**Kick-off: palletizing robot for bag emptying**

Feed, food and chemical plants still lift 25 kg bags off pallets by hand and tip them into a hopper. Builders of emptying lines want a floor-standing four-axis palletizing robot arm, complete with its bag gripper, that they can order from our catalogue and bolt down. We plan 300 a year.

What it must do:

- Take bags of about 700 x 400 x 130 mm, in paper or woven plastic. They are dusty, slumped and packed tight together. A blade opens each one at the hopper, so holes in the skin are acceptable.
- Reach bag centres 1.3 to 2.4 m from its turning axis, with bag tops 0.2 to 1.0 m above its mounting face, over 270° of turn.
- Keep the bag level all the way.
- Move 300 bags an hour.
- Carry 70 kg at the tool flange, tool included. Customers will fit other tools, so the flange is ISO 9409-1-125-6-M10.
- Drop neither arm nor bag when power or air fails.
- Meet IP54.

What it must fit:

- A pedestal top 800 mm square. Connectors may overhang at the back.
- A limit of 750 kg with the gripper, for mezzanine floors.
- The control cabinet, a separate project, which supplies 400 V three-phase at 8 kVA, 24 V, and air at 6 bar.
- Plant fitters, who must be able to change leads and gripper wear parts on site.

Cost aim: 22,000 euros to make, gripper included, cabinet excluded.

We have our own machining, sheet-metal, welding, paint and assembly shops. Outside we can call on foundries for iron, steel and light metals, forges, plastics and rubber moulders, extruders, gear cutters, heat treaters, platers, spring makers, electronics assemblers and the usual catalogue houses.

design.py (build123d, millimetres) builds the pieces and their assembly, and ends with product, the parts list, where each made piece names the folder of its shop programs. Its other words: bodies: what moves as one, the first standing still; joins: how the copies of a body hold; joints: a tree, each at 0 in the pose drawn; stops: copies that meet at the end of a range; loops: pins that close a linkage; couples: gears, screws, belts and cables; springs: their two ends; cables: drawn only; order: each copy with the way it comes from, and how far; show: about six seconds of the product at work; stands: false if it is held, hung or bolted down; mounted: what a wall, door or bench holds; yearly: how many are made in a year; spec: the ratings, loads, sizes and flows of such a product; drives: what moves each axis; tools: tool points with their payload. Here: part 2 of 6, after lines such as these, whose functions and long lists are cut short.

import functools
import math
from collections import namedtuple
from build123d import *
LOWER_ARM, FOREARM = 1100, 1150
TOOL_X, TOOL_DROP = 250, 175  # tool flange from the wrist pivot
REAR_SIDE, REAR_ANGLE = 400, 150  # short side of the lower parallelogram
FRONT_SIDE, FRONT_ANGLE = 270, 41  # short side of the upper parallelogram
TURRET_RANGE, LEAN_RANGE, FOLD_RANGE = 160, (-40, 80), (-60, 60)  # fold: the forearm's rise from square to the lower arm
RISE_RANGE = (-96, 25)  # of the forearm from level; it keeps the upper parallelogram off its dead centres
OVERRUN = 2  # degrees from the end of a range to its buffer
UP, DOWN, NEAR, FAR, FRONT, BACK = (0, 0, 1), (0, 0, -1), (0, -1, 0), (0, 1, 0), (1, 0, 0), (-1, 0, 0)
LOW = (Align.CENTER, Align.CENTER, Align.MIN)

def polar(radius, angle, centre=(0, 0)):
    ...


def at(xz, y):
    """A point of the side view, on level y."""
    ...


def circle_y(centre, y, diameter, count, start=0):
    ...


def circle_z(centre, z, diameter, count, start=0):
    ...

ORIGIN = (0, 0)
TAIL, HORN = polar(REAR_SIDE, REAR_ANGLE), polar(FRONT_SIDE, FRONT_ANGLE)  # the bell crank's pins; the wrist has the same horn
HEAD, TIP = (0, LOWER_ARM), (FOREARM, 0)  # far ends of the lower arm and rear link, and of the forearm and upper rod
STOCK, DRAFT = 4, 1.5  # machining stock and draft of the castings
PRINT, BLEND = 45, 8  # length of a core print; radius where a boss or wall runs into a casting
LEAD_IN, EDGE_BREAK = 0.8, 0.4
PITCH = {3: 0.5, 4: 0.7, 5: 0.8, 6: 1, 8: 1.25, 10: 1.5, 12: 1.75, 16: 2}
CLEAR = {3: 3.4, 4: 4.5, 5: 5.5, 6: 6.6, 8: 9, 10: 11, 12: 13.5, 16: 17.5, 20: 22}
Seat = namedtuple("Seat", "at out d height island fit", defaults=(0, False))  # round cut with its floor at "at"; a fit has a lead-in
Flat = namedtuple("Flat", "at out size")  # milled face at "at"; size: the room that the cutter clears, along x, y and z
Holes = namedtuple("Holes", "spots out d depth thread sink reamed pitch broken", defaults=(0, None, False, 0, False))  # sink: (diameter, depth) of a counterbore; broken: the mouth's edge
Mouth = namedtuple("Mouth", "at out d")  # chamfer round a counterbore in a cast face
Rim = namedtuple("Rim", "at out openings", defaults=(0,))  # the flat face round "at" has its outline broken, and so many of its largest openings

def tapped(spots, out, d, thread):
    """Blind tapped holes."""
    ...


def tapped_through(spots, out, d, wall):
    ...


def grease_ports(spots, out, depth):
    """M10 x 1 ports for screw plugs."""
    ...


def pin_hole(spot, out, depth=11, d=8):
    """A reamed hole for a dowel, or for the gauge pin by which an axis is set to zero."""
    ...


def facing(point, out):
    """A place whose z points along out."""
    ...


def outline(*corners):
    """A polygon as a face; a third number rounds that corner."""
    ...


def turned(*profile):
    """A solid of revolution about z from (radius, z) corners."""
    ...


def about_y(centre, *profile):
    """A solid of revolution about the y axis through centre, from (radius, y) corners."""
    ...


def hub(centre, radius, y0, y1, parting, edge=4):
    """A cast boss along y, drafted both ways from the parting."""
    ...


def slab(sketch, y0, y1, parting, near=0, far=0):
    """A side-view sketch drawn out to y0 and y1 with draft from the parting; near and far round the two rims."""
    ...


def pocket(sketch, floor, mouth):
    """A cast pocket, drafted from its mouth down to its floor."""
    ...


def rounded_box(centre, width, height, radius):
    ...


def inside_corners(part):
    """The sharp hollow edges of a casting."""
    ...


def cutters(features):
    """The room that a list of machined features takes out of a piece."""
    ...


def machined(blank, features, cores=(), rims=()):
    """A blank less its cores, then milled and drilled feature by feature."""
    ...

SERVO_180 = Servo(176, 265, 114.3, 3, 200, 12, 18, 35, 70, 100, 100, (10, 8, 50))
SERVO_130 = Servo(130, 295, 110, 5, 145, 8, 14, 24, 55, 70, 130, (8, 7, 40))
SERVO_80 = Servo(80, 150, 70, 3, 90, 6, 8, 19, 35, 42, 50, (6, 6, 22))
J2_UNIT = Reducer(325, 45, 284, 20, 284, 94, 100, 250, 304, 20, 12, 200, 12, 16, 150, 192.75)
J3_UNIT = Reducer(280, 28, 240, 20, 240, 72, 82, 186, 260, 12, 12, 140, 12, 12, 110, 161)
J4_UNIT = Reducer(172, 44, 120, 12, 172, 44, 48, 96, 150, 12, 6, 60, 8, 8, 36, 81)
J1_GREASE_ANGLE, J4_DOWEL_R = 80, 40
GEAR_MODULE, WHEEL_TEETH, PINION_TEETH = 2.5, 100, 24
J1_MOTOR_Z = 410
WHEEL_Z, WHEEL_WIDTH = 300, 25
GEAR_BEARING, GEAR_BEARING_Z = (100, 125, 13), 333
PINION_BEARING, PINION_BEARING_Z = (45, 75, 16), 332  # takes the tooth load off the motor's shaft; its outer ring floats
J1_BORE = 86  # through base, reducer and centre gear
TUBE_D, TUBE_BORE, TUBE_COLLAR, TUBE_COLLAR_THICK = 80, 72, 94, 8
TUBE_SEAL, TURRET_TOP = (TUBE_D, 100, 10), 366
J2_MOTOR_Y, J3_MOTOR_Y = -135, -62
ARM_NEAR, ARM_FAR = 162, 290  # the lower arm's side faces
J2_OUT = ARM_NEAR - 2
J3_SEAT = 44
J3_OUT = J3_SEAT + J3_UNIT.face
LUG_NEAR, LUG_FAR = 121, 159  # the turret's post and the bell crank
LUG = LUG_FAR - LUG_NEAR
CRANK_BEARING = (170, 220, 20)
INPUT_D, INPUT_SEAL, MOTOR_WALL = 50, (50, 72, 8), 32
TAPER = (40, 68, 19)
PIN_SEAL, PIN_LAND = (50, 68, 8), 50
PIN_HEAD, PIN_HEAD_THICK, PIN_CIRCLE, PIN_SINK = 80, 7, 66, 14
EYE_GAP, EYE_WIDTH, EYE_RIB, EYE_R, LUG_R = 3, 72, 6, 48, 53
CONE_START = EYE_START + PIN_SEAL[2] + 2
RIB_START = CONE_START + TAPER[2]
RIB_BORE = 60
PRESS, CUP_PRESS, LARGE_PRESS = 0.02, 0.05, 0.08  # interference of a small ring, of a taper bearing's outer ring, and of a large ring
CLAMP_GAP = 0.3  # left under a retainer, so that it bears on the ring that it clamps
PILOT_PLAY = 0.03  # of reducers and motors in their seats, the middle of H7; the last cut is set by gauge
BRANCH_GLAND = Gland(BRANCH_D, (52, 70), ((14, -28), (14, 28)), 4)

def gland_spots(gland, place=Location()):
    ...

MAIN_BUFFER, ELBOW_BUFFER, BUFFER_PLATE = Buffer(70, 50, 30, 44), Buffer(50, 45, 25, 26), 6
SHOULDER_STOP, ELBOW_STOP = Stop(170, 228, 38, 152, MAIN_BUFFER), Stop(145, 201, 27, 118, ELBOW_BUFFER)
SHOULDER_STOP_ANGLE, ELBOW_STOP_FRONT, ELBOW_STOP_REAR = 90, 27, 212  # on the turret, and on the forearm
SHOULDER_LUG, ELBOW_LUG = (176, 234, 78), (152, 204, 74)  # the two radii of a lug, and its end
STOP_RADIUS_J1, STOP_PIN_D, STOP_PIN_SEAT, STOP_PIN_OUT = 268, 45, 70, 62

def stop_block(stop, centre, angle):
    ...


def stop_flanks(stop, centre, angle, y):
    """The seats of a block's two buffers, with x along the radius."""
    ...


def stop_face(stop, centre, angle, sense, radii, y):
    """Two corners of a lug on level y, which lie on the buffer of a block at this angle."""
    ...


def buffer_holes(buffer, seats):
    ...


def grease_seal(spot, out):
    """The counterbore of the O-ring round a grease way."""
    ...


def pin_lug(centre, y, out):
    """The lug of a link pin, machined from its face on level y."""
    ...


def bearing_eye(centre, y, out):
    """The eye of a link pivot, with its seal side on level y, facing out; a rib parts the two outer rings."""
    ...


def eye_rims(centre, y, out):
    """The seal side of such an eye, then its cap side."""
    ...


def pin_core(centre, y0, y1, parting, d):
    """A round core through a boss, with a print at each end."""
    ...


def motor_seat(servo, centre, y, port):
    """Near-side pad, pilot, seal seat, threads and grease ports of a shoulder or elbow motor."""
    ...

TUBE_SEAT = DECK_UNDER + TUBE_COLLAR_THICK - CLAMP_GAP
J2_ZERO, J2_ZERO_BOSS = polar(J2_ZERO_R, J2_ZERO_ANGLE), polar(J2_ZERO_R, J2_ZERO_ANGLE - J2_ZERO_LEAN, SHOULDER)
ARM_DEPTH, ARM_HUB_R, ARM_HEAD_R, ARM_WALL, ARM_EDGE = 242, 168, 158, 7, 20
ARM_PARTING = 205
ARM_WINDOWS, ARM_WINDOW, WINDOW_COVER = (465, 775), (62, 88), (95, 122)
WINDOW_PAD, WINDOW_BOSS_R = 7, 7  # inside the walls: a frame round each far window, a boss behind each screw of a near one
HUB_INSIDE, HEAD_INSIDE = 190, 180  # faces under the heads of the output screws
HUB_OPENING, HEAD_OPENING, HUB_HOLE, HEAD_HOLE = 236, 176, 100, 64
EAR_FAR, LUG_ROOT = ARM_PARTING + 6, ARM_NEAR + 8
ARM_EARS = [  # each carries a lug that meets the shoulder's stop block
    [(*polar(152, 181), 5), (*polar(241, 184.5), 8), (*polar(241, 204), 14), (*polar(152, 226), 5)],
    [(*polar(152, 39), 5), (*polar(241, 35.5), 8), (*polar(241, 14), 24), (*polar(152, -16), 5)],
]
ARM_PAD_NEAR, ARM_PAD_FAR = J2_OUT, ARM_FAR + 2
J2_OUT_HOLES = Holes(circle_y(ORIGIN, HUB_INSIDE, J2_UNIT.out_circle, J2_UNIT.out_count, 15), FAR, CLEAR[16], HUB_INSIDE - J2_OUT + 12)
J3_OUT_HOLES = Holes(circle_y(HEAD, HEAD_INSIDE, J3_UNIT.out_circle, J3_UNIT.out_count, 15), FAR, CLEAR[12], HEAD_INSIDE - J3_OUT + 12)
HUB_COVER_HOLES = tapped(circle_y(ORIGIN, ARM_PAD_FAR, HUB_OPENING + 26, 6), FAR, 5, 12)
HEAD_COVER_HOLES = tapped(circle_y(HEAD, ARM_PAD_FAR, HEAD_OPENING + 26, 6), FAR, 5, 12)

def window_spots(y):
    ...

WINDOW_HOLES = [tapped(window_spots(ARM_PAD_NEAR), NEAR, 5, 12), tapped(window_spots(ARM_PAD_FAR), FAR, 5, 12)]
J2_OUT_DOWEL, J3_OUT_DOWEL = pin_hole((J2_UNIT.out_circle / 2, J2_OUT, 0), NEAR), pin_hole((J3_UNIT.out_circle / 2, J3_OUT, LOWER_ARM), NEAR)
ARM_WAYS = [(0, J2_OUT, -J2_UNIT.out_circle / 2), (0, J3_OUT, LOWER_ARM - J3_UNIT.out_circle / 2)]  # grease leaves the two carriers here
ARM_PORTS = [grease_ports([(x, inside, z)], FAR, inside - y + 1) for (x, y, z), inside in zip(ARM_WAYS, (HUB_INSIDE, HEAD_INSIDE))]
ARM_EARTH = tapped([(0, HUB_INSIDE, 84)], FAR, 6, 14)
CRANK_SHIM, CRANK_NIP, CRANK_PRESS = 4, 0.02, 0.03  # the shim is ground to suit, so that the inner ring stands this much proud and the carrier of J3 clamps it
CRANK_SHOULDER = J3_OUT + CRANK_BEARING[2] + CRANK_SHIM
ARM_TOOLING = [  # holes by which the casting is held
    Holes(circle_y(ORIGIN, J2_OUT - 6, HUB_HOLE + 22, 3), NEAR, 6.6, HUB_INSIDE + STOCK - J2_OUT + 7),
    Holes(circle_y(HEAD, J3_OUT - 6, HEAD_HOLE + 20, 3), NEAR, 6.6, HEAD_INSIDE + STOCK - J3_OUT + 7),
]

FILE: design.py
LOWER_ARM_CUTS = [
    *ARM_TOOLING,
    Seat(at(ORIGIN, J2_OUT), NEAR, 290, 6, J2_UNIT.pilot - PILOT_PLAY, True),
    Seat(at(HEAD, J3_OUT), NEAR, 200, 6, J3_UNIT.pilot - PILOT_PLAY, True),
    Seat(at(HEAD, CRANK_SHOULDER), NEAR, 210, CRANK_SHOULDER - J3_OUT, CRANK_BEARING[0] + CRANK_PRESS, True),
    J2_OUT_DOWEL,
    J3_OUT_DOWEL,
    *[grease_seal(spot, NEAR) for spot in ARM_WAYS],
    *ARM_PORTS,
    pin_hole(at(J2_ZERO, SHOULDER_LUG[2]), NEAR),
    *[Flat((0, y, z), out, (120, STOCK + 1, 150)) for z in ARM_WINDOWS for y, out in ((ARM_PAD_NEAR, NEAR), (ARM_PAD_FAR, FAR))],
    *WINDOW_HOLES,
    Seat(at(ORIGIN, ARM_PAD_FAR), FAR, HUB_OPENING + 64, STOCK + 1),
    Seat(at(HEAD, ARM_PAD_FAR), FAR, HEAD_OPENING + 64, STOCK + 1),
    Seat(at(ORIGIN, HUB_INSIDE), FAR, HUB_OPENING - 6, STOCK + 1, HUB_HOLE + 44),
    Seat(at(HEAD, HEAD_INSIDE), FAR, HEAD_OPENING - 6, STOCK + 1, HEAD_HOLE + 40),
    J2_OUT_HOLES,
    J3_OUT_HOLES,
    HUB_COVER_HOLES,
    HEAD_COVER_HOLES,
    ARM_EARTH,
]


def arm_outline(inset=0):
    with BuildSketch() as sketch:
        Circle(ARM_HUB_R - inset)
        with Locations(HEAD):
            Circle(ARM_HEAD_R - inset)
        Rectangle(ARM_DEPTH - 2 * inset, LOWER_ARM, align=(Align.CENTER, Align.MIN))
        fillet(sketch.edges().filter_by(GeomType.LINE).vertices(), 160 + inset)
    return sketch.sketch


def shoulder_lug(lean, sense):
    """The lug that meets the shoulder's block when the arm leans so far."""
    angle, (inner, outer, _) = SHOULDER_STOP_ANGLE + lean + sense * OVERRUN, SHOULDER_LUG
    return outline(*stop_face(SHOULDER_STOP, ORIGIN, angle, sense, (inner, outer), LUG_ROOT), (*polar(outer, angle + sense * 30), 10), (*polar(inner, angle + sense * 40), 10))


def elbow_lug(centre, span, y):
    """A lug on level y, between the forearm's two blocks; span is how far the forearm turns against it."""
    (low, high), radii = span, ELBOW_LUG[:2]
    first, second = (ELBOW_STOP_FRONT, ELBOW_STOP_REAR) if centre == ORIGIN else (ELBOW_STOP_REAR, ELBOW_STOP_FRONT)
    return outline(*stop_face(ELBOW_STOP, centre, first + high + OVERRUN, 1, radii, y), *stop_face(ELBOW_STOP, centre, second + low - OVERRUN, -1, radii[::-1], y))


@functools.cache
def lower_arm_blank():
    with BuildPart() as blank:
        add(slab(arm_outline(), ARM_NEAR, ARM_FAR, ARM_PARTING, ARM_EDGE, ARM_EDGE))
        add(about_y(ORIGIN, (0, J2_OUT - 6), (79, J2_OUT - 6), (82, J2_OUT - STOCK), (134, J2_OUT - STOCK), (140, ARM_NEAR + 1), (0, ARM_NEAR + 1)))
        add(about_y(HEAD, (0, J3_OUT - 6), (59, J3_OUT - 6), (62, J3_OUT - STOCK), (89, J3_OUT - STOCK), (93, CRANK_SHOULDER - 3), (94, ARM_NEAR - 4), (100, ARM_NEAR + 1), (0, ARM_NEAR + 1)))
        for centre, opening in ((ORIGIN, HUB_OPENING), (HEAD, HEAD_OPENING)):
            add(hub(centre, opening / 2 + 27, ARM_FAR - 10, ARM_PAD_FAR + STOCK, ARM_PARTING, 2))
        for z in ARM_WINDOWS:
            add(slab(rounded_box((0, z), WINDOW_COVER[0] + 8, WINDOW_COVER[1] + 8, 13), ARM_PAD_NEAR - STOCK, ARM_PAD_FAR + STOCK, ARM_PARTING))
        fillet([edge for edge in inside_corners(blank.part) if edge.center().Y > ARM_PARTING or ARM_HUB_R < edge.center().Z < LOWER_ARM - ARM_HEAD_R], BLEND / 2)
        add([slab(outline(*ear), ARM_NEAR + 2, EAR_FAR, ARM_PARTING, 4, 4) for ear in ARM_EARS])
        fillet([edge for edge in inside_corners(blank.part) if edge.center().Y > ARM_NEAR + 1], BLEND)
        add([slab(shoulder_lug(lean, sense), SHOULDER_LUG[2], LUG_ROOT, LUG_ROOT, 2) for lean, sense in zip(LEAN_RANGE, (-1, 1))])
        add(slab(elbow_lug(HEAD, FOLD_RANGE, ARM_PARTING), ELBOW_LUG[2], ARM_PARTING, ARM_PARTING, 2))
    return blank.part


@functools.cache
def lower_arm_cores():
    near, far = ARM_NEAR + ARM_WALL, ARM_FAR - ARM_WALL
    with BuildPart() as room:
        add(slab(arm_outline(ARM_WALL), near, far, ARM_PARTING, ARM_EDGE - ARM_WALL, ARM_EDGE - ARM_WALL))
        # metal left inside: screw faces, rims of the openings, roots of the ears, and the lug's root, which runs on to the far wall and feeds it
        for centre, inside, opening in ((ORIGIN, HUB_INSIDE, HUB_OPENING), (HEAD, HEAD_INSIDE, HEAD_OPENING)):
            r = opening / 2
            add(about_y(centre, (0, near - 1), (r + 14, near - 1), (r - 4, inside + STOCK), (0, inside + STOCK)), mode=Mode.SUBTRACT)
            add(about_y(centre, (0, far + 1), (r + 26, far + 1), (r + 21, far - 10), (0, far - 10)), mode=Mode.SUBTRACT)
            add(hub(centre, r + 1, ARM_PARTING + 1, ARM_FAR + PRINT, ARM_PARTING, 2))
        add([slab(outline(*ear), ARM_NEAR, ARM_PARTING - 14, ARM_NEAR, 0, 3) for ear in ARM_EARS], mode=Mode.SUBTRACT)
        add(slab(elbow_lug(HEAD, FOLD_RANGE, ARM_PARTING), ARM_NEAR, ARM_FAR, ARM_FAR), mode=Mode.SUBTRACT)
        add(pin_core(ORIGIN, J2_OUT - 20, HUB_INSIDE, ARM_PARTING + 20, HUB_HOLE))
        add(pin_core(HEAD, J3_OUT - 20, HEAD_INSIDE + 10, ARM_PARTING + 20, HEAD_HOLE))
        add([hub((x, z), WINDOW_BOSS_R, y, near + WINDOW_PAD, y, 2) for x, y, z in window_spots(near - 1)], mode=Mode.SUBTRACT)
        for z in ARM_WINDOWS:
            add(slab(rounded_box((0, z), WINDOW_COVER[0] + 4, WINDOW_COVER[1] + 4, 12), far - WINDOW_PAD, far + 1, far + 1), mode=Mode.SUBTRACT)
            add(slab(rounded_box((0, z), ARM_WINDOW[0] + 2, ARM_WINDOW[1] + 2, 16), ARM_NEAR - PRINT, ARM_FAR + PRINT, ARM_PARTING))
    return [room.part]


def make_lower_arm():
    return machined(lower_arm_blank(), LOWER_ARM_CUTS, lower_arm_cores())


# ---------------------------------------------------------------- forearm, modelled from the elbow out along x
FORE_HALF, FORE_WALL, FORE_EDGE, ROOT_R, ROOT_FAR = 48, 8, 13, 156, 70
FORE_TOP = [(-20, 152), (130, 168, 500), (330, 152, 900), (660, 114, 2500), (1090, 78, 150)]
FORE_UNDER = [(1075, -32, 120), (860, -20, 1500), (560, -28, 1500), (230, -64, 500), (70, -136)]
TIP_R, TIP_HALF = 60, 49
FORE_WINDOW, FORE_WINDOW_SIZE, FORE_WINDOW_TILT = (490, 50), (135, 60), -4
FORE_INLET, FORE_OUTLET, FORE_PORT, FORE_GROMMET = (228, 26), (985, 16), 40, 44
FORE_PAD_Y = -FORE_HALF - 5
ELBOW_BUFFERS = [flank for angle in (ELBOW_STOP_FRONT, ELBOW_STOP_REAR) for flank in stop_flanks(ELBOW_STOP, ORIGIN, angle, ELBOW_STOP.top - 1 - ELBOW_BUFFER.width / 2)]
ELBOW_BUFFER_HOLES = buffer_holes(ELBOW_BUFFER, ELBOW_BUFFERS)
J3_ZERO = polar(168, FRONT_ANGLE - 10)  # a pin through the bell crank finds the forearm level
J3_CASE_DOWEL = pin_hole((J3_UNIT.circle / 2, J3_SEAT, 0), FAR)
FORE_BRACKET_HOLES = tapped([(208, FORE_PAD_Y, 78), (196, FORE_PAD_Y, 118)], NEAR, 8, 16)
FORE_BRACKET_PAD, FORE_BRACKET_PAD_Y = outline((160, 62, 6), (229, 62, 15), (207, 134, 15), (184, 134, 15), (150, 92, 6)), -22  # inside, from these threads to the front stop block
J3_CASE_HOLES = tapped(circle_y(ORIGIN, J3_SEAT, J3_UNIT.circle, J3_UNIT.count, 15), FAR, 12, 27)
J3_MOTOR_SEAT = motor_seat(SERVO_180, ORIGIN, J3_MOTOR_Y, 36)
TIP_RIB = TIP_HALF - PIN_SEAL[2] - 2 - TAPER[2]  # half the rib between the wrist bearings
FORE_CORE_HOLE = (700, 45)
FORE_GLAND_AT = facing(at(FORE_OUTLET, FORE_HALF), FAR) * Rot(0, 0, 90)
FORE_GLAND_HOLES = tapped_through(gland_spots(BRANCH_GLAND, FORE_GLAND_AT), FAR, BRANCH_GLAND.screw, FORE_WALL)
FORE_EARTH = tapped([(104, J3_MOTOR_Y, 0)], NEAR, 6, 14)
FORE_TOOLING = [  # holes by which the casting is held
    Holes([at(FORE_INLET, FORE_HALF)], FAR, 6.6, FORE_WALL + 2),
    Holes([at(centre, -FORE_HALF) for centre in (FORE_OUTLET, FORE_CORE_HOLE)], NEAR, 6.6, FORE_WALL + 2),
    Holes([at(polar(180, 194), -12)], NEAR, 6.6, 18),
]
FORE_BLANKS = [grease_ports(holes.spots, holes.out, FORE_WALL + 1) for holes in FORE_TOOLING[:2]]  # those into the hollow are tapped and plugged
FOREARM_CUTS = [
    *FORE_TOOLING,
    *FORE_BLANKS,
    *ELBOW_BUFFER_HOLES,
    pin_hole(at(J3_ZERO, ELBOW_STOP.top), FAR),
    J3_CASE_DOWEL,
    Seat(at(FORE_INLET, FORE_WALL + 1 - FORE_HALF), NEAR, FORE_GROMMET, FORE_WALL + 2),
    Seat(at(ORIGIN, J3_SEAT), FAR, J3_UNIT.flange + 6, ROOT_FAR - J3_SEAT + 1),
    Seat(at(ORIGIN, J3_SEAT - 24), FAR, J3_UNIT.spigot + PILOT_PLAY, 24, fit=True),
    J3_CASE_HOLES,
    *J3_MOTOR_SEAT,
    FORE_EARTH,
    FORE_GLAND_HOLES,
    *[Seat(spot, NEAR, 36, STOCK + 1) for spot in FORE_BRACKET_HOLES.spots],
    FORE_BRACKET_HOLES,
    *[cut for s in (1, -1) for cut in (Seat(at(TIP, s * TIP_HALF), (0, s, 0), 2 * TIP_R, STOCK + 1), Seat(at(TIP, s * TIP_RIB), (0, s, 0), TAPER[1] - CUP_PRESS, TIP_HALF - TIP_RIB, fit=True))],
    Seat(at(TIP, -TIP_RIB - 1), FAR, RIB_BORE, 2 * TIP_RIB + 1),
    *[Seat(at(centre, FORE_HALF - FORE_WALL - 1), FAR, FORE_GROMMET, FORE_WALL + 2) for centre in (FORE_OUTLET, FORE_CORE_HOLE)],
]
FOREARM_RIMS = [Rim(at(ORIGIN, J3_MOTOR_Y), NEAR), *[Rim(at(TIP, s * TIP_HALF), (0, s, 0)) for s in (1, -1)]]


def forearm_outline():
    return outline(*FORE_TOP, (FOREARM + TIP_R, 54, 57), (FOREARM + TIP_R, -72, 48), *FORE_UNDER)


def forearm_window(grow=0):
    return Pos(FORE_WINDOW) * Rot(0, 0, FORE_WINDOW_TILT) * rounded_box(ORIGIN, FORE_WINDOW_SIZE[0] + 2 * grow, FORE_WINDOW_SIZE[1] + 2 * grow, 15 + grow)


@functools.cache
def forearm_blank():
    with BuildPart() as blank:
        add(slab(forearm_outline(), -FORE_HALF, FORE_HALF, 0, FORE_EDGE, FORE_EDGE))
        add(about_y(ORIGIN, (0, J3_MOTOR_Y - STOCK), (122, J3_MOTOR_Y - STOCK), (127, J3_MOTOR_Y + 5), (ROOT_R - 2, J3_MOTOR_Y + 7, 12), (ROOT_R, 0), (ROOT_R - 2, ROOT_FAR, 4), (0, ROOT_FAR)))
        fillet([edge for edge in inside_corners(blank.part) if edge.center().Y > -FORE_HALF - 1], BLEND)
        # horn, and the two stop blocks that meet the lugs of lower arm and bell crank
        horn = outline((*polar(140, 176), 5), (*polar(198, 180), 12), (*polar(217, 204.5), 160), (*polar(198, 229), 8), (*polar(140, 229), 5))
        add(slab(horn, -12, ROOT_FAR - 6, 0, 4, 0))
        add(pocket(outline((*polar(160, 182), 7), (*polar(189, 184), 7), (*polar(193, 206), 7), (*polar(160, 206), 7)), 3, ROOT_FAR - 5), mode=Mode.SUBTRACT)
        add([slab(stop_block(ELBOW_STOP, ORIGIN, angle), 0, ELBOW_STOP.top, 0, 0, 1) for angle in (ELBOW_STOP_FRONT, ELBOW_STOP_REAR)])
        add(hub(TIP, 50, -TIP_HALF - STOCK, TIP_HALF + STOCK, 0, 2))
        for x, y, z in FORE_BRACKET_HOLES.spots:
            add(hub((x, z), 16, y - STOCK, -FORE_HALF + 4, 0, 2))
            fillet(blank.edges(Select.NEW), BLEND / 2)
    return blank.part


@functools.cache
def forearm_cores():
    inner = FORE_HALF - FORE_WALL
    with BuildSketch() as hollow:
        offset(forearm_outline(), -FORE_WALL)
        Circle(ROOT_R - 2, mode=Mode.SUBTRACT)
        with Locations(TIP):
            Circle(TIP_R - 2, mode=Mode.SUBTRACT)
        with Locations((FOREARM / 2 + 30, 0)):
            Rectangle(FOREARM - 100, 400, mode=Mode.INTERSECT)
    with BuildPart() as room:
        add(slab(offset(offset(hollow.sketch, -7, mode=Mode.PRIVATE), 7, mode=Mode.PRIVATE), -inner, inner, 0, 4, 4))
        add(slab(forearm_window(FORE_WALL), -FORE_HALF, FORE_HALF, 0), mode=Mode.SUBTRACT)
        # the front stop block runs from wall to wall, and feeds the reducer's ring and the bracket's pad
        add(slab(stop_block(ELBOW_STOP, ORIGIN, ELBOW_STOP_FRONT), -FORE_HALF, FORE_HALF, -FORE_HALF), mode=Mode.SUBTRACT)
        add(slab(FORE_BRACKET_PAD, -FORE_HALF, FORE_BRACKET_PAD_Y, -FORE_HALF, 0, 4), mode=Mode.SUBTRACT)
        add(hub(FORE_INLET, FORE_PORT / 2, -FORE_HALF - PRINT, 0, 0, 2))
        for centre in (FORE_OUTLET, FORE_CORE_HOLE):
            add(hub(centre, FORE_PORT / 2, 0, FORE_HALF + PRINT, 0, 2))
    grease_room = about_y(ORIGIN, (0, J3_MOTOR_Y - PRINT), (24, J3_MOTOR_Y - PRINT), (25, J3_MOTOR_Y + MOTOR_WALL), (143, J3_MOTOR_Y + MOTOR_WALL, 8), (143, 5, 8), (116, 7), (115, J3_SEAT + STOCK),
                          (139, J3_SEAT + STOCK), (137, ROOT_FAR + PRINT), (0, ROOT_FAR + PRINT))
    window = slab(forearm_window(1), -FORE_HALF - PRINT / 2, FORE_HALF + PRINT / 2, 0)
    return [room.part, grease_room, window, pin_core(TIP, -FORE_HALF, FORE_HALF, 0, RIB_BORE - 2 * STOCK)]


def make_forearm():
    return machined(forearm_blank(), FOREARM_CUTS, forearm_cores(), FOREARM_RIMS)


# ---------------------------------------------------------------- levelling linkage
CRANK_R, CRANK_PARTING = 136, 132
CRANK_FACE = J3_OUT + CRANK_BEARING[2] - CLAMP_GAP  # under the retainer
RETAINER_HOLES = tapped(circle_y(ORIGIN, CRANK_FACE, 240, 8, 20), FAR, 6, 14)
TAIL_LUG = pin_lug(TAIL, LUG_FAR, FAR)
CRANK_TOOLING = Holes([at(polar(r, a), LUG_NEAR) for r, a in ((175, REAR_ANGLE - 11), (175, REAR_ANGLE + 11), (300, REAR_ANGLE), (168, FRONT_ANGLE - 10), (168, FRONT_ANGLE + 10))], NEAR, 6.6, LUG + 1, broken=True)
CRANK_CUTS = [
    CRANK_TOOLING,
    pin_hole(at(J3_ZERO, LUG_NEAR), NEAR, LUG + 1),
    Seat(at(ORIGIN, CRANK_FACE), FAR, 260, LUG_FAR - CRANK_FACE + 1),
    Seat(at(ORIGIN, J3_OUT), FAR, CRANK_BEARING[1] + 0.02, CRANK_FACE - J3_OUT, fit=True),
    RETAINER_HOLES,
    *TAIL_LUG,
    *bearing_eye(HORN, LUG_NEAR, NEAR),
]
CRANK_RIMS = eye_rims(HORN, LUG_NEAR, NEAR)[1:]  # the upper rod covers the seal side


@functools.cache
def bell_crank_blank():
    with BuildSketch() as plan:
        Circle(CRANK_R)
        for centre, angle, radius in ((TAIL, REAR_ANGLE, LUG_R - 2), (HORN, FRONT_ANGLE, EYE_R - 6)):
            add(outline(polar(70, angle + 90), polar(70, angle - 90), polar(33, angle - 90, centre), polar(33, angle + 90, centre)))
            with Locations(centre):
                Circle(radius)
        fillet(plan.edges().filter_by(GeomType.LINE).vertices(), 30)
    with BuildPart() as blank:
        add(slab(plan.sketch, LUG_NEAR, LUG_FAR, CRANK_PARTING, 4, 4))
        add(hub(HORN, EYE_R + 1, LUG_NEAR - STOCK, LUG_NEAR + EYE_WIDTH + STOCK, CRANK_PARTING, 2))
        fillet(inside_corners(blank.part), BLEND)
        # the lug that stops the forearm short of the linkage's dead centres, on its web
        add(slab(outline((*polar(126, 56), 6), (*polar(212, 65), 8), (*polar(212, 103), 8), (*polar(126, 112), 6)), LUG_NEAR + 1, LUG_FAR - 5, CRANK_PARTING, 2, 3))
        add(slab(elbow_lug(ORIGIN, RISE_RANGE, LUG_NEAR + 4), ELBOW_LUG[2], LUG_NEAR + 4, LUG_NEAR + 4, 2))
        lug_pocket = outline((*polar(163, 78), 8), (*polar(186, 75), 8), (*polar(186, 93), 8), (*polar(163, 90), 8))
        add([pocket(lug_pocket, LUG_NEAR + 3, ELBOW_LUG[2] - 1), pocket(lug_pocket, CRANK_PARTING + 1, LUG_FAR - 4)], mode=Mode.SUBTRACT)
        tail_pocket = outline(*[(*polar(across, REAR_ANGLE + 90, polar(radius, REAR_ANGLE)), 10) for radius, across in ((200, -36), (280, -26), (280, 26), (200, 36))])
        add(pocket(tail_pocket, CRANK_PARTING + 1, LUG_FAR + 1), mode=Mode.SUBTRACT)
    return blank.part


@functools.cache
def bell_crank_cores():
    return [pin_core(ORIGIN, LUG_NEAR, LUG_FAR, CRANK_PARTING, CRANK_BEARING[1] - 12), pin_core(TAIL, LUG_NEAR, LUG_FAR, CRANK_PARTING, PIN_LAND - 2 * STOCK),
            pin_core(HORN, LUG_NEAR - STOCK, LUG_NEAR + EYE_WIDTH + STOCK, CRANK_PARTING, RIB_BORE - 2 * STOCK)]


def make_bell_crank():
    return machined(bell_crank_blank(), CRANK_CUTS, bell_crank_cores(), CRANK_RIMS)


LINK_FAR = LUG_NEAR - EYE_GAP
LINK_BOW, LINK_DEPTH, LINK_WIDTH, LINK_WEB, LINK_POCKET = 143, 84, 52, 10, 50
LINK_PARTING = LINK_FAR - EYE_WIDTH / 2
BOW_R = (LINK_BOW**2 + LOWER_ARM**2 / 4) / (2 * LINK_BOW)
BOW_CENTRE = (BOW_R - LINK_BOW, LOWER_ARM / 2)
BOW_HALF = math.degrees(math.asin(LOWER_ARM / 2 / BOW_R))
LINK_POCKETS = [(-17, 6.5), (0, 8.3), (17, 6.5)]  # middle and half length, in degrees along the bow; a cross rib stands between each two


def on_bow(angle, out=0):
    return polar(BOW_R + out, 180 + angle, BOW_CENTRE)


LINK_TOOLING = Holes([at(on_bow(a), LINK_PARTING - LINK_WEB / 2) for a in (-22, -6.5, 6.5, 22)], NEAR, 6.6, LINK_WEB + 1)  # holes by which the casting is held
LINK_CUTS = [LINK_TOOLING, *bearing_eye(ORIGIN, LINK_FAR, FAR), *bearing_eye(HEAD, LINK_FAR, FAR)]
LINK_RIMS = [*eye_rims(ORIGIN, LINK_FAR, FAR), *eye_rims(HEAD, LINK_FAR, FAR)]


def bowed(width, half):
    """A strip along the rear link's bow, so many degrees each way from its middle."""
    with BuildSketch() as strip:
        with BuildLine():
            for out in (-width / 2, width / 2):
                ThreePointArc(on_bow(-half, out), on_bow(0, out), on_bow(half, out))
            for angle in (-half, half):
                Line(on_bow(angle, -width / 2), on_bow(angle, width / 2))
        make_face()
        fillet(strip.vertices(), 10)
    return strip.sketch


@functools.cache
def rear_link_blank():
    with BuildPart() as blank:
        add(slab(bowed(LINK_DEPTH, BOW_HALF), LINK_PARTING - LINK_WIDTH / 2, LINK_PARTING + LINK_WIDTH / 2, LINK_PARTING, 5, 5))
        for centre in (ORIGIN, HEAD):
            add(hub(centre, EYE_R + 1, LINK_FAR - EYE_WIDTH - STOCK, LINK_FAR + STOCK, LINK_PARTING, 2))
        fillet(inside_corners(blank.part), BLEND / 2)
        for middle, half in LINK_POCKETS:
            pockets = [pocket(bowed(LINK_POCKET, half), LINK_PARTING + s * LINK_WEB / 2, LINK_PARTING + s * (LINK_WIDTH / 2 + 1)) for s in (-1, 1)]
            add([room.rotate(Axis(at(BOW_CENTRE, 0), NEAR), middle) for room in pockets], mode=Mode.SUBTRACT)
    return blank.part


@functools.cache
def rear_link_cores():
    return [pin_core(centre, LINK_FAR - EYE_WIDTH - STOCK, LINK_FAR + STOCK, LINK_PARTING, RIB_BORE - 2 * STOCK) for centre in (ORIGIN, HEAD)]


def make_rear_link():
    return machined(rear_link_blank(), LINK_CUTS, rear_link_cores(), LINK_RIMS)


ROD_FAR = LUG_NEAR - EYE_GAP
ROD_NEAR, ROD_DEPTH = ROD_FAR - LUG, 44
ROD_PARTING = (ROD_NEAR + ROD_FAR) / 2
ROD_LUGS = pin_lug(ORIGIN, ROD_NEAR, NEAR), pin_lug(TIP, ROD_FAR, FAR)
ROD_TOOLING = Holes([(x, ROD_NEAR, z) for x in (85, FOREARM - 85) for z in (-9, 9)], NEAR, 6.6, LUG + 1, broken=True)
ROD_CUTS = [ROD_TOOLING, *ROD_LUGS[0], *ROD_LUGS[1]]


@functools.cache
def upper_rod_blank():
    with BuildSketch() as plan:
        with Locations(ORIGIN, TIP):
            Circle(LUG_R - 2)
        Rectangle(FOREARM, ROD_DEPTH, align=(Align.MIN, Align.CENTER))
        fillet(plan.edges().filter_by(GeomType.LINE).vertices(), 60)
    return slab(plan.sketch, ROD_NEAR, ROD_FAR, ROD_PARTING, 6, 6)


@functools.cache
def upper_rod_cores():
    return [pin_core(centre, ROD_NEAR, ROD_FAR, ROD_PARTING, PIN_LAND - 2 * STOCK) for centre in (ORIGIN, TIP)]


def make_upper_rod():
    return machined(upper_rod_blank(), ROD_CUTS, upper_rod_cores())


# ---------------------------------------------------------------- wrist, modelled from its pivot
WRIST_HALF, FORK_HALF, EAR_R, WRIST_BARREL_R = 70, 53, 58, 88
TOOL = (TOOL_X, 0)
WRIST_WALL, WRIST_INLET, WRIST_PORT = 16, (184, 48), 32  # the far wall and its cable hole
TOOL_FLANGE = 22
ADAPTER_FLANGE, ADAPTER_SPIGOT = 24, 18  # of the motor adapter between wrist and reducer
J4_SEAT = -TOOL_DROP + TOOL_FLANGE + J4_UNIT.face + ADAPTER_FLANGE
J4_MOTOR_Z = J4_SEAT + ADAPTER_SPIGOT
J4_CASE_DOWEL = pin_hole((TOOL_X + J4_UNIT.circle / 2, 0, J4_SEAT), DOWN, 9, 6)
HORN_FAR = ROD_NEAR - EYE_GAP
EAR_FACE = WRIST_HALF + 2
WRIST_PIN_SEAT = WRIST_HALF - 4
CROWN, CROWN_TILT = (352, 182), 50  # the slanted face under the valve plate
CROWN_AT = Pos(at(CROWN, 0)) * Rot(0, CROWN_TILT, 0)
CROWN_SPOTS = [(x, y, 0) for x in (-35, 35) for y in (-40, 40)]
CROWN_OUT = tuple(CROWN_AT.z_axis.direction)
CROWN_HOLES = tapped([tuple((CROWN_AT * Pos(spot)).position) for spot in CROWN_SPOTS], CROWN_OUT, 6, 14)
J4_CASE_HOLES = tapped(circle_z(TOOL, J4_SEAT, J4_UNIT.circle, J4_UNIT.count, 15), DOWN, 6, 16)
WRIST_PIN_HOLES = tapped_through(circle_y(ORIGIN, WRIST_PIN_SEAT, PIN_CIRCLE, 4, 45), FAR, 6, WRIST_PIN_SEAT - FORK_HALF)
WRIST_CAP_HOLES = tapped(circle_y(ORIGIN, -EAR_FACE, 80, 4, 45), NEAR, 5, 12)
WRIST_BRACKET_HOLES = tapped([(174, -EAR_FACE, z) for z in (-42, -16)], NEAR, 6, 14)
WRIST_EARTH_AT, WRIST_EARTH_FACE = (262, 70), 44
WRIST_EARTH = tapped_through([at(WRIST_EARTH_AT, WRIST_HALF - 2)], FAR, 6, WRIST_WALL - 2)
WRIST_GLAND_AT = facing(at(WRIST_INLET, WRIST_HALF), FAR)
WRIST_GLAND_HOLES = tapped(gland_spots(BRANCH_GLAND, WRIST_GLAND_AT), FAR, BRANCH_GLAND.screw, 10)
WRIST_TOOLING = Holes([(x, WRIST_HALF, z) for x, z in ((228, 18), (290, 40), (310, 125), (232, 92))], FAR, 6.6, 18, broken=True)
WRIST_CUTS = [
    WRIST_TOOLING,
    Seat((*TOOL, J4_SEAT), DOWN, 2 * WRIST_BARREL_R + 10, 10),
    Seat((*TOOL, J4_SEAT + 22), DOWN, J4_UNIT.spigot + PILOT_PLAY, 22, fit=True),
    J4_CASE_HOLES,
    J4_CASE_DOWEL,
    Seat(at(ORIGIN, WRIST_PIN_SEAT), FAR, PIN_HEAD + 2, WRIST_HALF - WRIST_PIN_SEAT + 1),
    Seat(at(ORIGIN, FORK_HALF - 2), FAR, PIN_LAND, WRIST_PIN_SEAT - FORK_HALF + 2, fit=True),
    Mouth(at(ORIGIN, WRIST_HALF), FAR, PIN_HEAD + 2),
    WRIST_PIN_HOLES,
    *bearing_eye(HORN, HORN_FAR, FAR),
    Seat(at(WRIST_INLET, WRIST_HALF - WRIST_WALL - 1), FAR, WRIST_PORT, WRIST_WALL + 2),
    WRIST_GLAND_HOLES,
    Seat(WRIST_EARTH.spots[0], FAR, WRIST_EARTH_FACE, 3),
    Mouth(at(WRIST_EARTH_AT, WRIST_HALF), FAR, WRIST_EARTH_FACE),
    WRIST_EARTH,
    Seat(at(ORIGIN, -EAR_FACE), NEAR, 110, STOCK + 1),
    Seat(at(ORIGIN, -FORK_HALF + 2), NEAR, PIN_LAND, EAR_FACE - FORK_HALF + 2, fit=True),
    WRIST_CAP_HOLES,
    *[Seat(spot, NEAR, 30, STOCK + 1) for spot in WRIST_BRACKET_HOLES.spots],
    WRIST_BRACKET_HOLES,
    Seat(at(CROWN, 0), CROWN_OUT, 230, STOCK + 1),
    CROWN_HOLES,
]
WRIST_RIMS = [Rim((*TOOL, J4_SEAT), DOWN), Rim(at(ORIGIN, -EAR_FACE), NEAR), *eye_rims(HORN, HORN_FAR, FAR)]

@functools.cache
def wrist_blank():
    crown_low, crown_high = (polar(along, 180 - CROWN_TILT, polar(STOCK, 90 - CROWN_TILT, CROWN)) for along in (-68, 66))
    profile = outline((-EAR_R, -EAR_R, EAR_R - 1), (150, -EAR_R + 2, 60), (175, -70, 10), (312, -70, 10), (330, -10, 120), (*crown_low, 10), (*crown_high, 14), (156, 222, 44), (156, 24, 30), (40, EAR_R, 60), (-EAR_R, EAR_R, EAR_R - 1))
    with BuildPart() as blank:
        add(slab(profile, -WRIST_HALF, WRIST_HALF, 0, 7, 7))
        add(Pos(TOOL) * turned((0, J4_SEAT - STOCK - 4), (WRIST_BARREL_R, J4_SEAT - STOCK), (WRIST_BARREL_R, -42, 25), (WRIST_HALF - 6, -4), (0, 0)))
        fillet(inside_corners(blank.part), BLEND / 2)
        add(hub(ORIGIN, 51, -EAR_FACE - STOCK, 0, 0, 2))
        add(hub(HORN, EYE_R + 3, -WRIST_HALF + 10, HORN_FAR + STOCK, 0, 2))
        for x, y, z in WRIST_BRACKET_HOLES.spots:
            add(hub((x, z), 14, y - STOCK, -40, 0, 2))
    return blank.part


@functools.cache
def wrist_cores():
    scoop = outline((120, 250), (120, 6), (196, 6, 6), (200, -32, 10), (285, -32, 50), (368, 122, 14), (296, 206, 10), (262, 250))
    with BuildPart() as room:  # room of the J4 motor, open to the near side and the back
        add(slab(scoop, -WRIST_HALF - PRINT, WRIST_HALF - WRIST_WALL, 0, 0, 5))
        add(hub(HORN, EYE_R + 3, HORN_FAR - EYE_WIDTH - STOCK, HORN_FAR, 0, 2), mode=Mode.SUBTRACT)
        add(Pos(TOOL) * turned((0, J4_SEAT - PRINT - 3), (56, J4_SEAT - PRINT), (56, 20), (0, 20)))
        add(hub(HORN, RIB_BORE / 2 - STOCK, -20, HORN_FAR + PRINT, 0, 2))
        add(hub(WRIST_INLET, WRIST_PORT / 2 - 1, 0, WRIST_HALF + PRINT, 0, 2))
    with BuildPart() as fork:
        add(slab(outline((-EAR_R - PRINT, -90, 10), (138, -90, 10), (138, 0, 10), (112, 0, 4), (112, 90, 10), (-EAR_R - PRINT, 90, 10)), -FORK_HALF, FORK_HALF, 0))
        add(pin_core(ORIGIN, -EAR_FACE - STOCK, WRIST_HALF, 0, PIN_LAND - 2 * STOCK))
    return [room.part, fork.part]


def make_wrist():
    return machined(wrist_blank(), WRIST_CUTS, wrist_cores(), WRIST_RIMS)


WHEEL_PILOT, WHEEL_HUB, WHEEL_SINK = 100, 110, 9
WHEEL_TOP = GEAR_BEARING_Z + GEAR_BEARING[2] - WHEEL_Z
WHEEL_HOLES = Holes(circle_z(ORIGIN, WHEEL_WIDTH, 130, 6), UP, CLEAR[8], WHEEL_WIDTH + 1, sink=(15, WHEEL_SINK))
BACKLASH = 0.04
COLLAR = 7  # a motor shaft's shoulder, from its flange
PINION_Z, PINION_WIDTH, PINION_SHANK, PINION_ROOM, PINION_HUB = WHEEL_Z - 3, WHEEL_WIDTH + 6, 44.9, 32, 50
PINION_LENGTH = J1_MOTOR_Z - COLLAR - PINION_Z
KEYWAY = SERVO_130.shaft / 2 + 3.3  # DIN 6885
CIRCLIP, CIRCLIP_GROOVE = (4.7, 6.7, 1.75), (42.5, 1.85)  # DIN 471 45 x 1.75: width, height of the lugs, thickness; diameter and width
PINION_SHOULDER, PINION_SEAT = 51, PINION_BEARING_Z - PINION_Z
PINION_GROOVE = (PINION_SEAT + PINION_BEARING[2], PINION_SEAT + PINION_BEARING[2] + CIRCLIP_GROOVE[1])
PINION_SHAPE = [(d / 2, z) for d, *ends in ((PINION_SHOULDER, PINION_WIDTH, PINION_SEAT), (PINION_BEARING[0] + PRESS, PINION_SEAT, PINION_GROOVE[0]), (CIRCLIP_GROOVE[0], *PINION_GROOVE),
                                            (PINION_SHANK, PINION_GROOVE[1], PINION_LENGTH)) for z in ends]


def spur_gear(teeth):
    """Involute teeth of 20 degrees, the first on +x."""
    r, pressure = GEAR_MODULE * teeth / 2, math.radians(20)
    base, tip, root = r * math.cos(pressure), r + GEAR_MODULE, r - 1.25 * GEAR_MODULE

    def half(radius):
        angle = math.acos(min(base / radius, 1))
        return math.degrees((math.pi * GEAR_MODULE / 2 - BACKLASH) / (2 * r) + math.tan(pressure) - pressure - math.tan(angle) + angle)

    start, edges = max(base, root), []
    for k in range(teeth):
        a = 360 * k / teeth
        flanks = [[polar(q, a + s * half(q)) for q in (start, (start + tip) / 2, tip)] for s in (-1, 1)]
        edges += [Edge.make_three_point_arc(*flank) for flank in flanks]
        edges += [Edge.make_line(flanks[0][2], flanks[1][2]), Edge.make_line(polar(root, a + half(start)), polar(root, a + 360 / teeth - half(start)))]
        edges += [Edge.make_line(polar(root, a + s * half(start)), flank[0]) for s, flank in zip((-1, 1), flanks) if base > root]
    return Face(Wire(edges))


def make_centre_gear():
    shoulder, seat = GEAR_BEARING_Z - WHEEL_Z, (GEAR_BEARING[0] + PRESS) / 2
    with BuildPart() as gear:
        extrude(spur_gear(WHEEL_TEETH), amount=WHEEL_WIDTH, dir=UP)
        add(turned((0, WHEEL_WIDTH), (WHEEL_HUB / 2, WHEEL_WIDTH), (WHEEL_HUB / 2, shoulder), (seat, shoulder), (seat, WHEEL_TOP - LEAD_IN), (seat - LEAD_IN, WHEEL_TOP), (0, WHEEL_TOP)))
        Cylinder(J1_BORE / 2, WHEEL_TOP, align=LOW, mode=Mode.SUBTRACT)
        add(cutters([Seat((0, 0, 5), DOWN, WHEEL_PILOT, 5, fit=True), WHEEL_HOLES]), mode=Mode.SUBTRACT)
    return gear.part


def make_pinion():
    with BuildPart() as pinion:
        extrude(spur_gear(PINION_TEETH), amount=PINION_WIDTH, dir=UP)
        add(turned(*solid_bar(PINION_SHAPE)))
        Cylinder(PINION_ROOM / 2, PINION_LENGTH - PINION_HUB, align=LOW, mode=Mode.SUBTRACT)
        add(cutters([Seat((0, 0, PINION_LENGTH - PINION_HUB), UP, SERVO_130.shaft, PINION_HUB, fit=True)]), mode=Mode.SUBTRACT)
        with Locations((0, 0, PINION_LENGTH)):
            Box(KEYWAY, SERVO_130.key[0], PINION_HUB, align=(Align.MIN, Align.CENTER, Align.MAX), mode=Mode.SUBTRACT)
    return pinion.part


def revolved(profile, features=()):
    """A turned piece from its (radius, z) corners, with its milled and drilled features."""
    with BuildPart() as piece:
        with BuildSketch(Plane.XZ):
            add(outline(*profile))
        revolve(axis=Axis.Z)
        if features:
            add(cutters(features), mode=Mode.SUBTRACT)
    return piece.part


SLIP = 0.03  # play of a pin or spigot in its bore
TUBE_LENGTH = round(TURRET_TOP - 1 - TUBE_SEAT)
TUBE_GROOVE = (81.2, 30, 34)  # for an O-ring 80 x 3 in the reducer's carrier: floor, from, to
TUBE_PILOT, TUBE_LAND = (J1_BORE - 0.1) / 2, (J1_BORE - 0.4) / 2  # in the base, and in the carrier
TUBE_SHAPE = [(TUBE_COLLAR / 2, -TUBE_COLLAR_THICK), (TUBE_COLLAR / 2, 0), (TUBE_PILOT, 0), (TUBE_PILOT, 20), (TUBE_LAND, 21),
              (TUBE_LAND, TUBE_GROOVE[1]), (TUBE_GROOVE[0] / 2, TUBE_GROOVE[1]), (TUBE_GROOVE[0] / 2, TUBE_GROOVE[2]), (TUBE_LAND, TUBE_GROOVE[2]), (TUBE_LAND, 40),
              ((TUBE_D - SLIP) / 2, 45), ((TUBE_D - SLIP) / 2, TUBE_LENGTH - 3), (TUBE_D / 2 - 1.2, TUBE_LENGTH)]
# An acetal liner stands out of both ends of the tube, so the looms touch no steel. The retainer keeps its collar in the tube's counterbore.
LINER_D, LINER_BORE, LINER_COLLAR, LINER_OUT, LINER_MOUTH, LINER_PLAY = TUBE_BORE - 0.4, 65, (79, 4), 12, (2.4, 7), 0.2
LINER_SEAT, LINER_ENDS = LINER_COLLAR[1] - TUBE_COLLAR_THICK, (-TUBE_COLLAR_THICK - LINER_OUT, TUBE_LENGTH + LINER_OUT)
LINER_SHAPE = [(d / 2, z) for d, *ends in ((LINER_D, LINER_ENDS[0], -TUBE_COLLAR_THICK), (LINER_COLLAR[0], -TUBE_COLLAR_THICK, LINER_SEAT), (LINER_D, LINER_SEAT, LINER_ENDS[1])) for z in ends]
TUBE_COUNTERBORE = [(LINER_COLLAR[0] / 2 + LINER_PLAY, -TUBE_COLLAR_THICK), (LINER_COLLAR[0] / 2 + LINER_PLAY, LINER_SEAT + LINER_PLAY), (TUBE_BORE / 2 + LEAD_IN, LINER_SEAT + LINER_PLAY),
                    (TUBE_BORE / 2, LINER_SEAT + LINER_PLAY + LEAD_IN)]


def make_cable_tube():
    return revolved([*TUBE_COUNTERBORE[::-1], *TUBE_SHAPE, (TUBE_BORE / 2, TUBE_LENGTH)])


def liner_mouth(end, inward):
    flare, length = LINER_MOUTH
    return [(LINER_BORE / 2 + flare, end), (LINER_BORE / 2 + flare / 3, end + inward * length / 3), (LINER_BORE / 2, end + inward * length)]


def make_tube_liner():
    return revolved([*liner_mouth(LINER_ENDS[0], 1)[::-1], *LINER_SHAPE, *liner_mouth(LINER_ENDS[1], -1)])


NUT = (58, 9, 1.5)  # DIN 981 KM8 on M40 x 1.5: diameter, height, pitch
TAB_WASHER = (62, 50, 1.25, 6, 17.5)  # DIN 5406 MB8: over the tabs, of the ring, thickness, width of a tab, radius of the inner tab
TAB_SLOT = (7, 17)  # for the inner tab: width, radius of its floor
LINK_PIN_NUT = RIB_START + EYE_RIB + TAPER[2] + TAB_WASHER[2]
TIP_CONE = TIP_RIB + TAPER[2]
WRIST_PIN_NUT = WRIST_PIN_SEAT + EAR_FACE + 1 + TAB_WASHER[2]
SLEEVE_LENGTH = EAR_FACE + 1 - TIP_CONE
PIN_HOLES = Holes(circle_z(ORIGIN, -PIN_HEAD_THICK, PIN_CIRCLE, 4, 45), DOWN, CLEAR[6], PIN_HEAD_THICK + 1)


def pin_shape(cone, nut):
    """A pivot pin from its head to its thread: seal land, bearing seat, relief, thread."""
    land, seat, thread, end = (PIN_LAND - SLIP) / 2, (TAPER[0] - PRESS) / 2, TAPER[0] / 2, nut + NUT[1] + 2
    return [(PIN_HEAD / 2, -PIN_HEAD_THICK), (PIN_HEAD / 2, 0), (land, 0), (land, cone - 1.5), (land - 0.8, cone), (seat, cone), (seat, nut - 5), (thread - 1.2, nut - 5), (thread - 1.2, nut - 2),
            (thread, nut - 2), (thread, end - 1.2), (thread - 1.2, end)]


LINK_PIN_SHAPE, WRIST_PIN_SHAPE = pin_shape(CONE_START, LINK_PIN_NUT), pin_shape(WRIST_PIN_SEAT - TIP_CONE, WRIST_PIN_NUT)


def solid_bar(shape):
    return [(0, shape[0][1]), *shape, (0, shape[-1][1])]


def tab_slot(shape):
    """The centres of the slot's two round ends, along the pin."""
    return shape[8][1] - 1, shape[-1][1] + 1


def slotted_pin(shape):
    start, end = tab_slot(shape)
    with BuildPart() as pin:
        add(revolved(solid_bar(shape), [PIN_HOLES]))
        with BuildSketch(Plane.YZ.offset(TAB_SLOT[1])):
            with Locations((0, (start + end) / 2)):
                SlotCenterToCenter(end - start, TAB_SLOT[0], rotation=90)
        extrude(amount=TAPER[0] / 2, mode=Mode.SUBTRACT)
    return pin.part


def make_link_pin():
    return slotted_pin(LINK_PIN_SHAPE)


def make_wrist_pin():
    return slotted_pin(WRIST_PIN_SHAPE)


def ring_shape(outer, bore, length, edge=LEAD_IN):
    """A plain ring with a lead-in outside and inside at its upper end."""
    return [(bore / 2, 0), (outer / 2, 0), (outer / 2, length - edge), (outer / 2 - edge, length), (bore / 2 + edge, length), (bore / 2, length - edge)]


SLEEVE = (PIN_LAND - SLIP, TAPER[0] + SLIP, SLEEVE_LENGTH)


def make_wrist_sleeve():
    return revolved(ring_shape(*SLEEVE))


# Between the two inner rings of a pivot; each is ground to the length that gives its pair their preload with the nut drawn tight
LINK_SPACER, WRIST_SPACER = (47, TAPER[0] + 0.1, EYE_RIB), (47, TAPER[0] + 0.1, 2 * TIP_RIB)


def make_link_spacer():
    return revolved(ring_shape(*LINK_SPACER))


def make_wrist_spacer():
    return revolved(ring_shape(*WRIST_SPACER))


SHIM = (184, CRANK_BEARING[0] + 0.3, CRANK_SHIM + CRANK_NIP)


def make_crank_shim():
    return revolved(ring_shape(*SHIM))


CAP_D, CAP_HEIGHT, CAP_ROOM = 96, 17, (65, 14.5)
CAP_HOLES = Holes(circle_z(ORIGIN, CAP_HEIGHT, 80, 4, 45), UP, CLEAR[5], CAP_HEIGHT + 1, sink=(10, 6))
CAP_SHAPE = [(CAP_D / 2, 0), (CAP_D / 2, CAP_HEIGHT - 2), (CAP_D / 2 - 2, CAP_HEIGHT)]


def make_wrist_cap():
    return revolved([(0, CAP_ROOM[1]), (CAP_ROOM[0] / 2, CAP_ROOM[1]), (CAP_ROOM[0] / 2, 0), *CAP_SHAPE, (0, CAP_HEIGHT)], [CAP_HOLES])


STOP_PIN_R = (STOP_PIN_D + 0.04) / 2  # pressed into the turret
STOP_SHAPE = [(STOP_PIN_R - 2, -STOP_PIN_OUT), (STOP_PIN_R, 2 - STOP_PIN_OUT), (STOP_PIN_R, STOP_PIN_SEAT - 3), (STOP_PIN_R - 1, STOP_PIN_SEAT)]
STOP_PULLER = tapped([(0, 0, -STOP_PIN_OUT)], DOWN, 12, 20)  # a bent pin is drawn out by it


def make_stop_pin():
    return revolved(solid_bar(STOP_SHAPE), [STOP_PULLER])


def block(size, features):
    """A milled block that stands on z = 0."""
    with BuildPart() as piece:
        Box(*size, align=LOW)
        add(cutters(features), mode=Mode.SUBTRACT)
    return piece.part


# Adapter of the J4 motor, which also shuts the reducer's grease in; z = 0 is its seat on the wrist, and z runs toward the reducer
ADAPTER_BORE, ADAPTER_ROOM, ADAPTER_PILOT = 40, (104, 2), 4.5
ADAPTER_RECESS = ADAPTER_FLANGE - J4_UNIT.back - 1
ADAPTER_SHAPE = [(J4_UNIT.spigot / 2 - LEAD_IN, -ADAPTER_SPIGOT), (J4_UNIT.spigot / 2, LEAD_IN - ADAPTER_SPIGOT), (J4_UNIT.spigot / 2, 0), (J4_UNIT.flange / 2, 0), (J4_UNIT.flange / 2, ADAPTER_FLANGE)]
RECESS_R, MOTOR_PILOT_R = (J4_UNIT.spigot + PILOT_PLAY) / 2, (SERVO_80.pilot + PILOT_PLAY) / 2
ADAPTER_REDUCER_SIDE = [(RECESS_R + LEAD_IN, ADAPTER_FLANGE), (RECESS_R, ADAPTER_FLANGE - LEAD_IN), (RECESS_R, ADAPTER_RECESS), (ADAPTER_ROOM[0] / 2, ADAPTER_RECESS), (ADAPTER_ROOM[0] / 2, ADAPTER_ROOM[1]), (ADAPTER_BORE / 2, ADAPTER_ROOM[1])]
ADAPTER_MOTOR_SIDE = [(MOTOR_PILOT_R + LEAD_IN, -ADAPTER_SPIGOT), (MOTOR_PILOT_R, LEAD_IN - ADAPTER_SPIGOT), (MOTOR_PILOT_R, ADAPTER_PILOT - ADAPTER_SPIGOT), (ADAPTER_BORE / 2, ADAPTER_PILOT - ADAPTER_SPIGOT)]
J4_MOTOR_HOLES = tapped(circle_z(ORIGIN, -ADAPTER_SPIGOT, SERVO_80.circle, 4, 45), DOWN, SERVO_80.screw, 14)
J4_INLET = Holes([(0, -J4_UNIT.flange / 2, 6)], NEAR, 6, (J4_UNIT.flange - ADAPTER_ROOM[0]) / 2 + 1, 8, pitch=PITCH[6])  # for a grease nipple
J4_ZERO = 120  # a two-pin gauge joins the holes in the rims of adapter and tool flange on this side


def zero_hole(radius, angle, z):
    return pin_hole((*polar(radius, angle), z), (*polar(1, angle), 0), 7, 6)


ADAPTER_HOLES = [
    Holes(circle_z(ORIGIN, 0, J4_UNIT.circle, J4_UNIT.count, 15), DOWN, CLEAR[J4_UNIT.screw], ADAPTER_FLANGE + 1),
    pin_hole((J4_UNIT.circle / 2, 0, 0), DOWN, ADAPTER_FLANGE + 1, 6),
    J4_MOTOR_HOLES,
    J4_INLET,
    zero_hole(J4_UNIT.flange / 2, -J4_ZERO, ADAPTER_FLANGE / 2),
]


def make_motor_adapter():
    return revolved([*ADAPTER_SHAPE, *ADAPTER_REDUCER_SIDE, *ADAPTER_MOTOR_SIDE[::-1]], ADAPTER_HOLES)


# Tool flange to ISO 9409-1-125-6-M10; its face is z = 0
FLANGE_D, FLANGE_CIRCLE, FLANGE_RECESS, FLANGE_RECESS_DEPTH, FLANGE_DOWEL, FLANGE_SINK = 160, 125, 80, 6, 10, 8.5
FLANGE_SPIGOT = (J4_UNIT.pilot - SLIP) / 2
FLANGE_SHAPE = [(FLANGE_D / 2 - LEAD_IN, 0), (FLANGE_D / 2, LEAD_IN), (FLANGE_D / 2, TOOL_FLANGE), (FLANGE_SPIGOT, TOOL_FLANGE), (FLANGE_SPIGOT, TOOL_FLANGE + 5 - LEAD_IN), (FLANGE_SPIGOT - LEAD_IN, TOOL_FLANGE + 5)]
FLANGE_HOLES = [
    tapped_through(circle_z(ORIGIN, 0, FLANGE_CIRCLE, 6, 30), DOWN, 10, TOOL_FLANGE),
    Holes([(FLANGE_CIRCLE / 2, 0, 0)], DOWN, FLANGE_DOWEL, TOOL_FLANGE + 1, reamed=True),
    Holes(circle_z(ORIGIN, FLANGE_RECESS_DEPTH, J4_UNIT.out_circle, J4_UNIT.out_count), DOWN, CLEAR[8], TOOL_FLANGE - FLANGE_RECESS_DEPTH + 1, sink=(15, FLANGE_SINK)),
    Holes([(0, 0, FLANGE_RECESS_DEPTH)], DOWN, 16, TOOL_FLANGE),  # the reducer's drain plug is reached through it
    Holes([(*polar(J4_DOWEL_R, 180 / J4_UNIT.out_count), TOOL_FLANGE)], UP, 6.2, 7),  # the carrier's dowel has room here: the pilot centres the flange, and the gauge pin sets its zero
    zero_hole(FLANGE_D / 2, J4_ZERO, TOOL_FLANGE / 2),
]


def make_tool_flange():
    return revolved(solid_bar(FLANGE_SHAPE), [Seat((0, 0, FLANGE_RECESS_DEPTH), DOWN, FLANGE_RECESS, FLANGE_RECESS_DEPTH, fit=True), *FLANGE_HOLES])


# ---------------------------------------------------------------- sheet pieces
# holes: (x, y, diameter), cut with the outline. A flange leaves the edge x = 0 between the two y of span, and folds up.
Sheet = namedtuple("Sheet", "thickness face holes drilled flange span rims", defaults=((), (), None, None, ()))
COVER, LIGHT, BRACKET = 2, 4, 6
BEND_R, BEND_K = {LIGHT: 5, BRACKET: 8}, 0.43  # inner radius by thickness
GLAND_CUTOUT = (46, 60, 22)  # passes the 34 mm plug of J3 beside the other leads
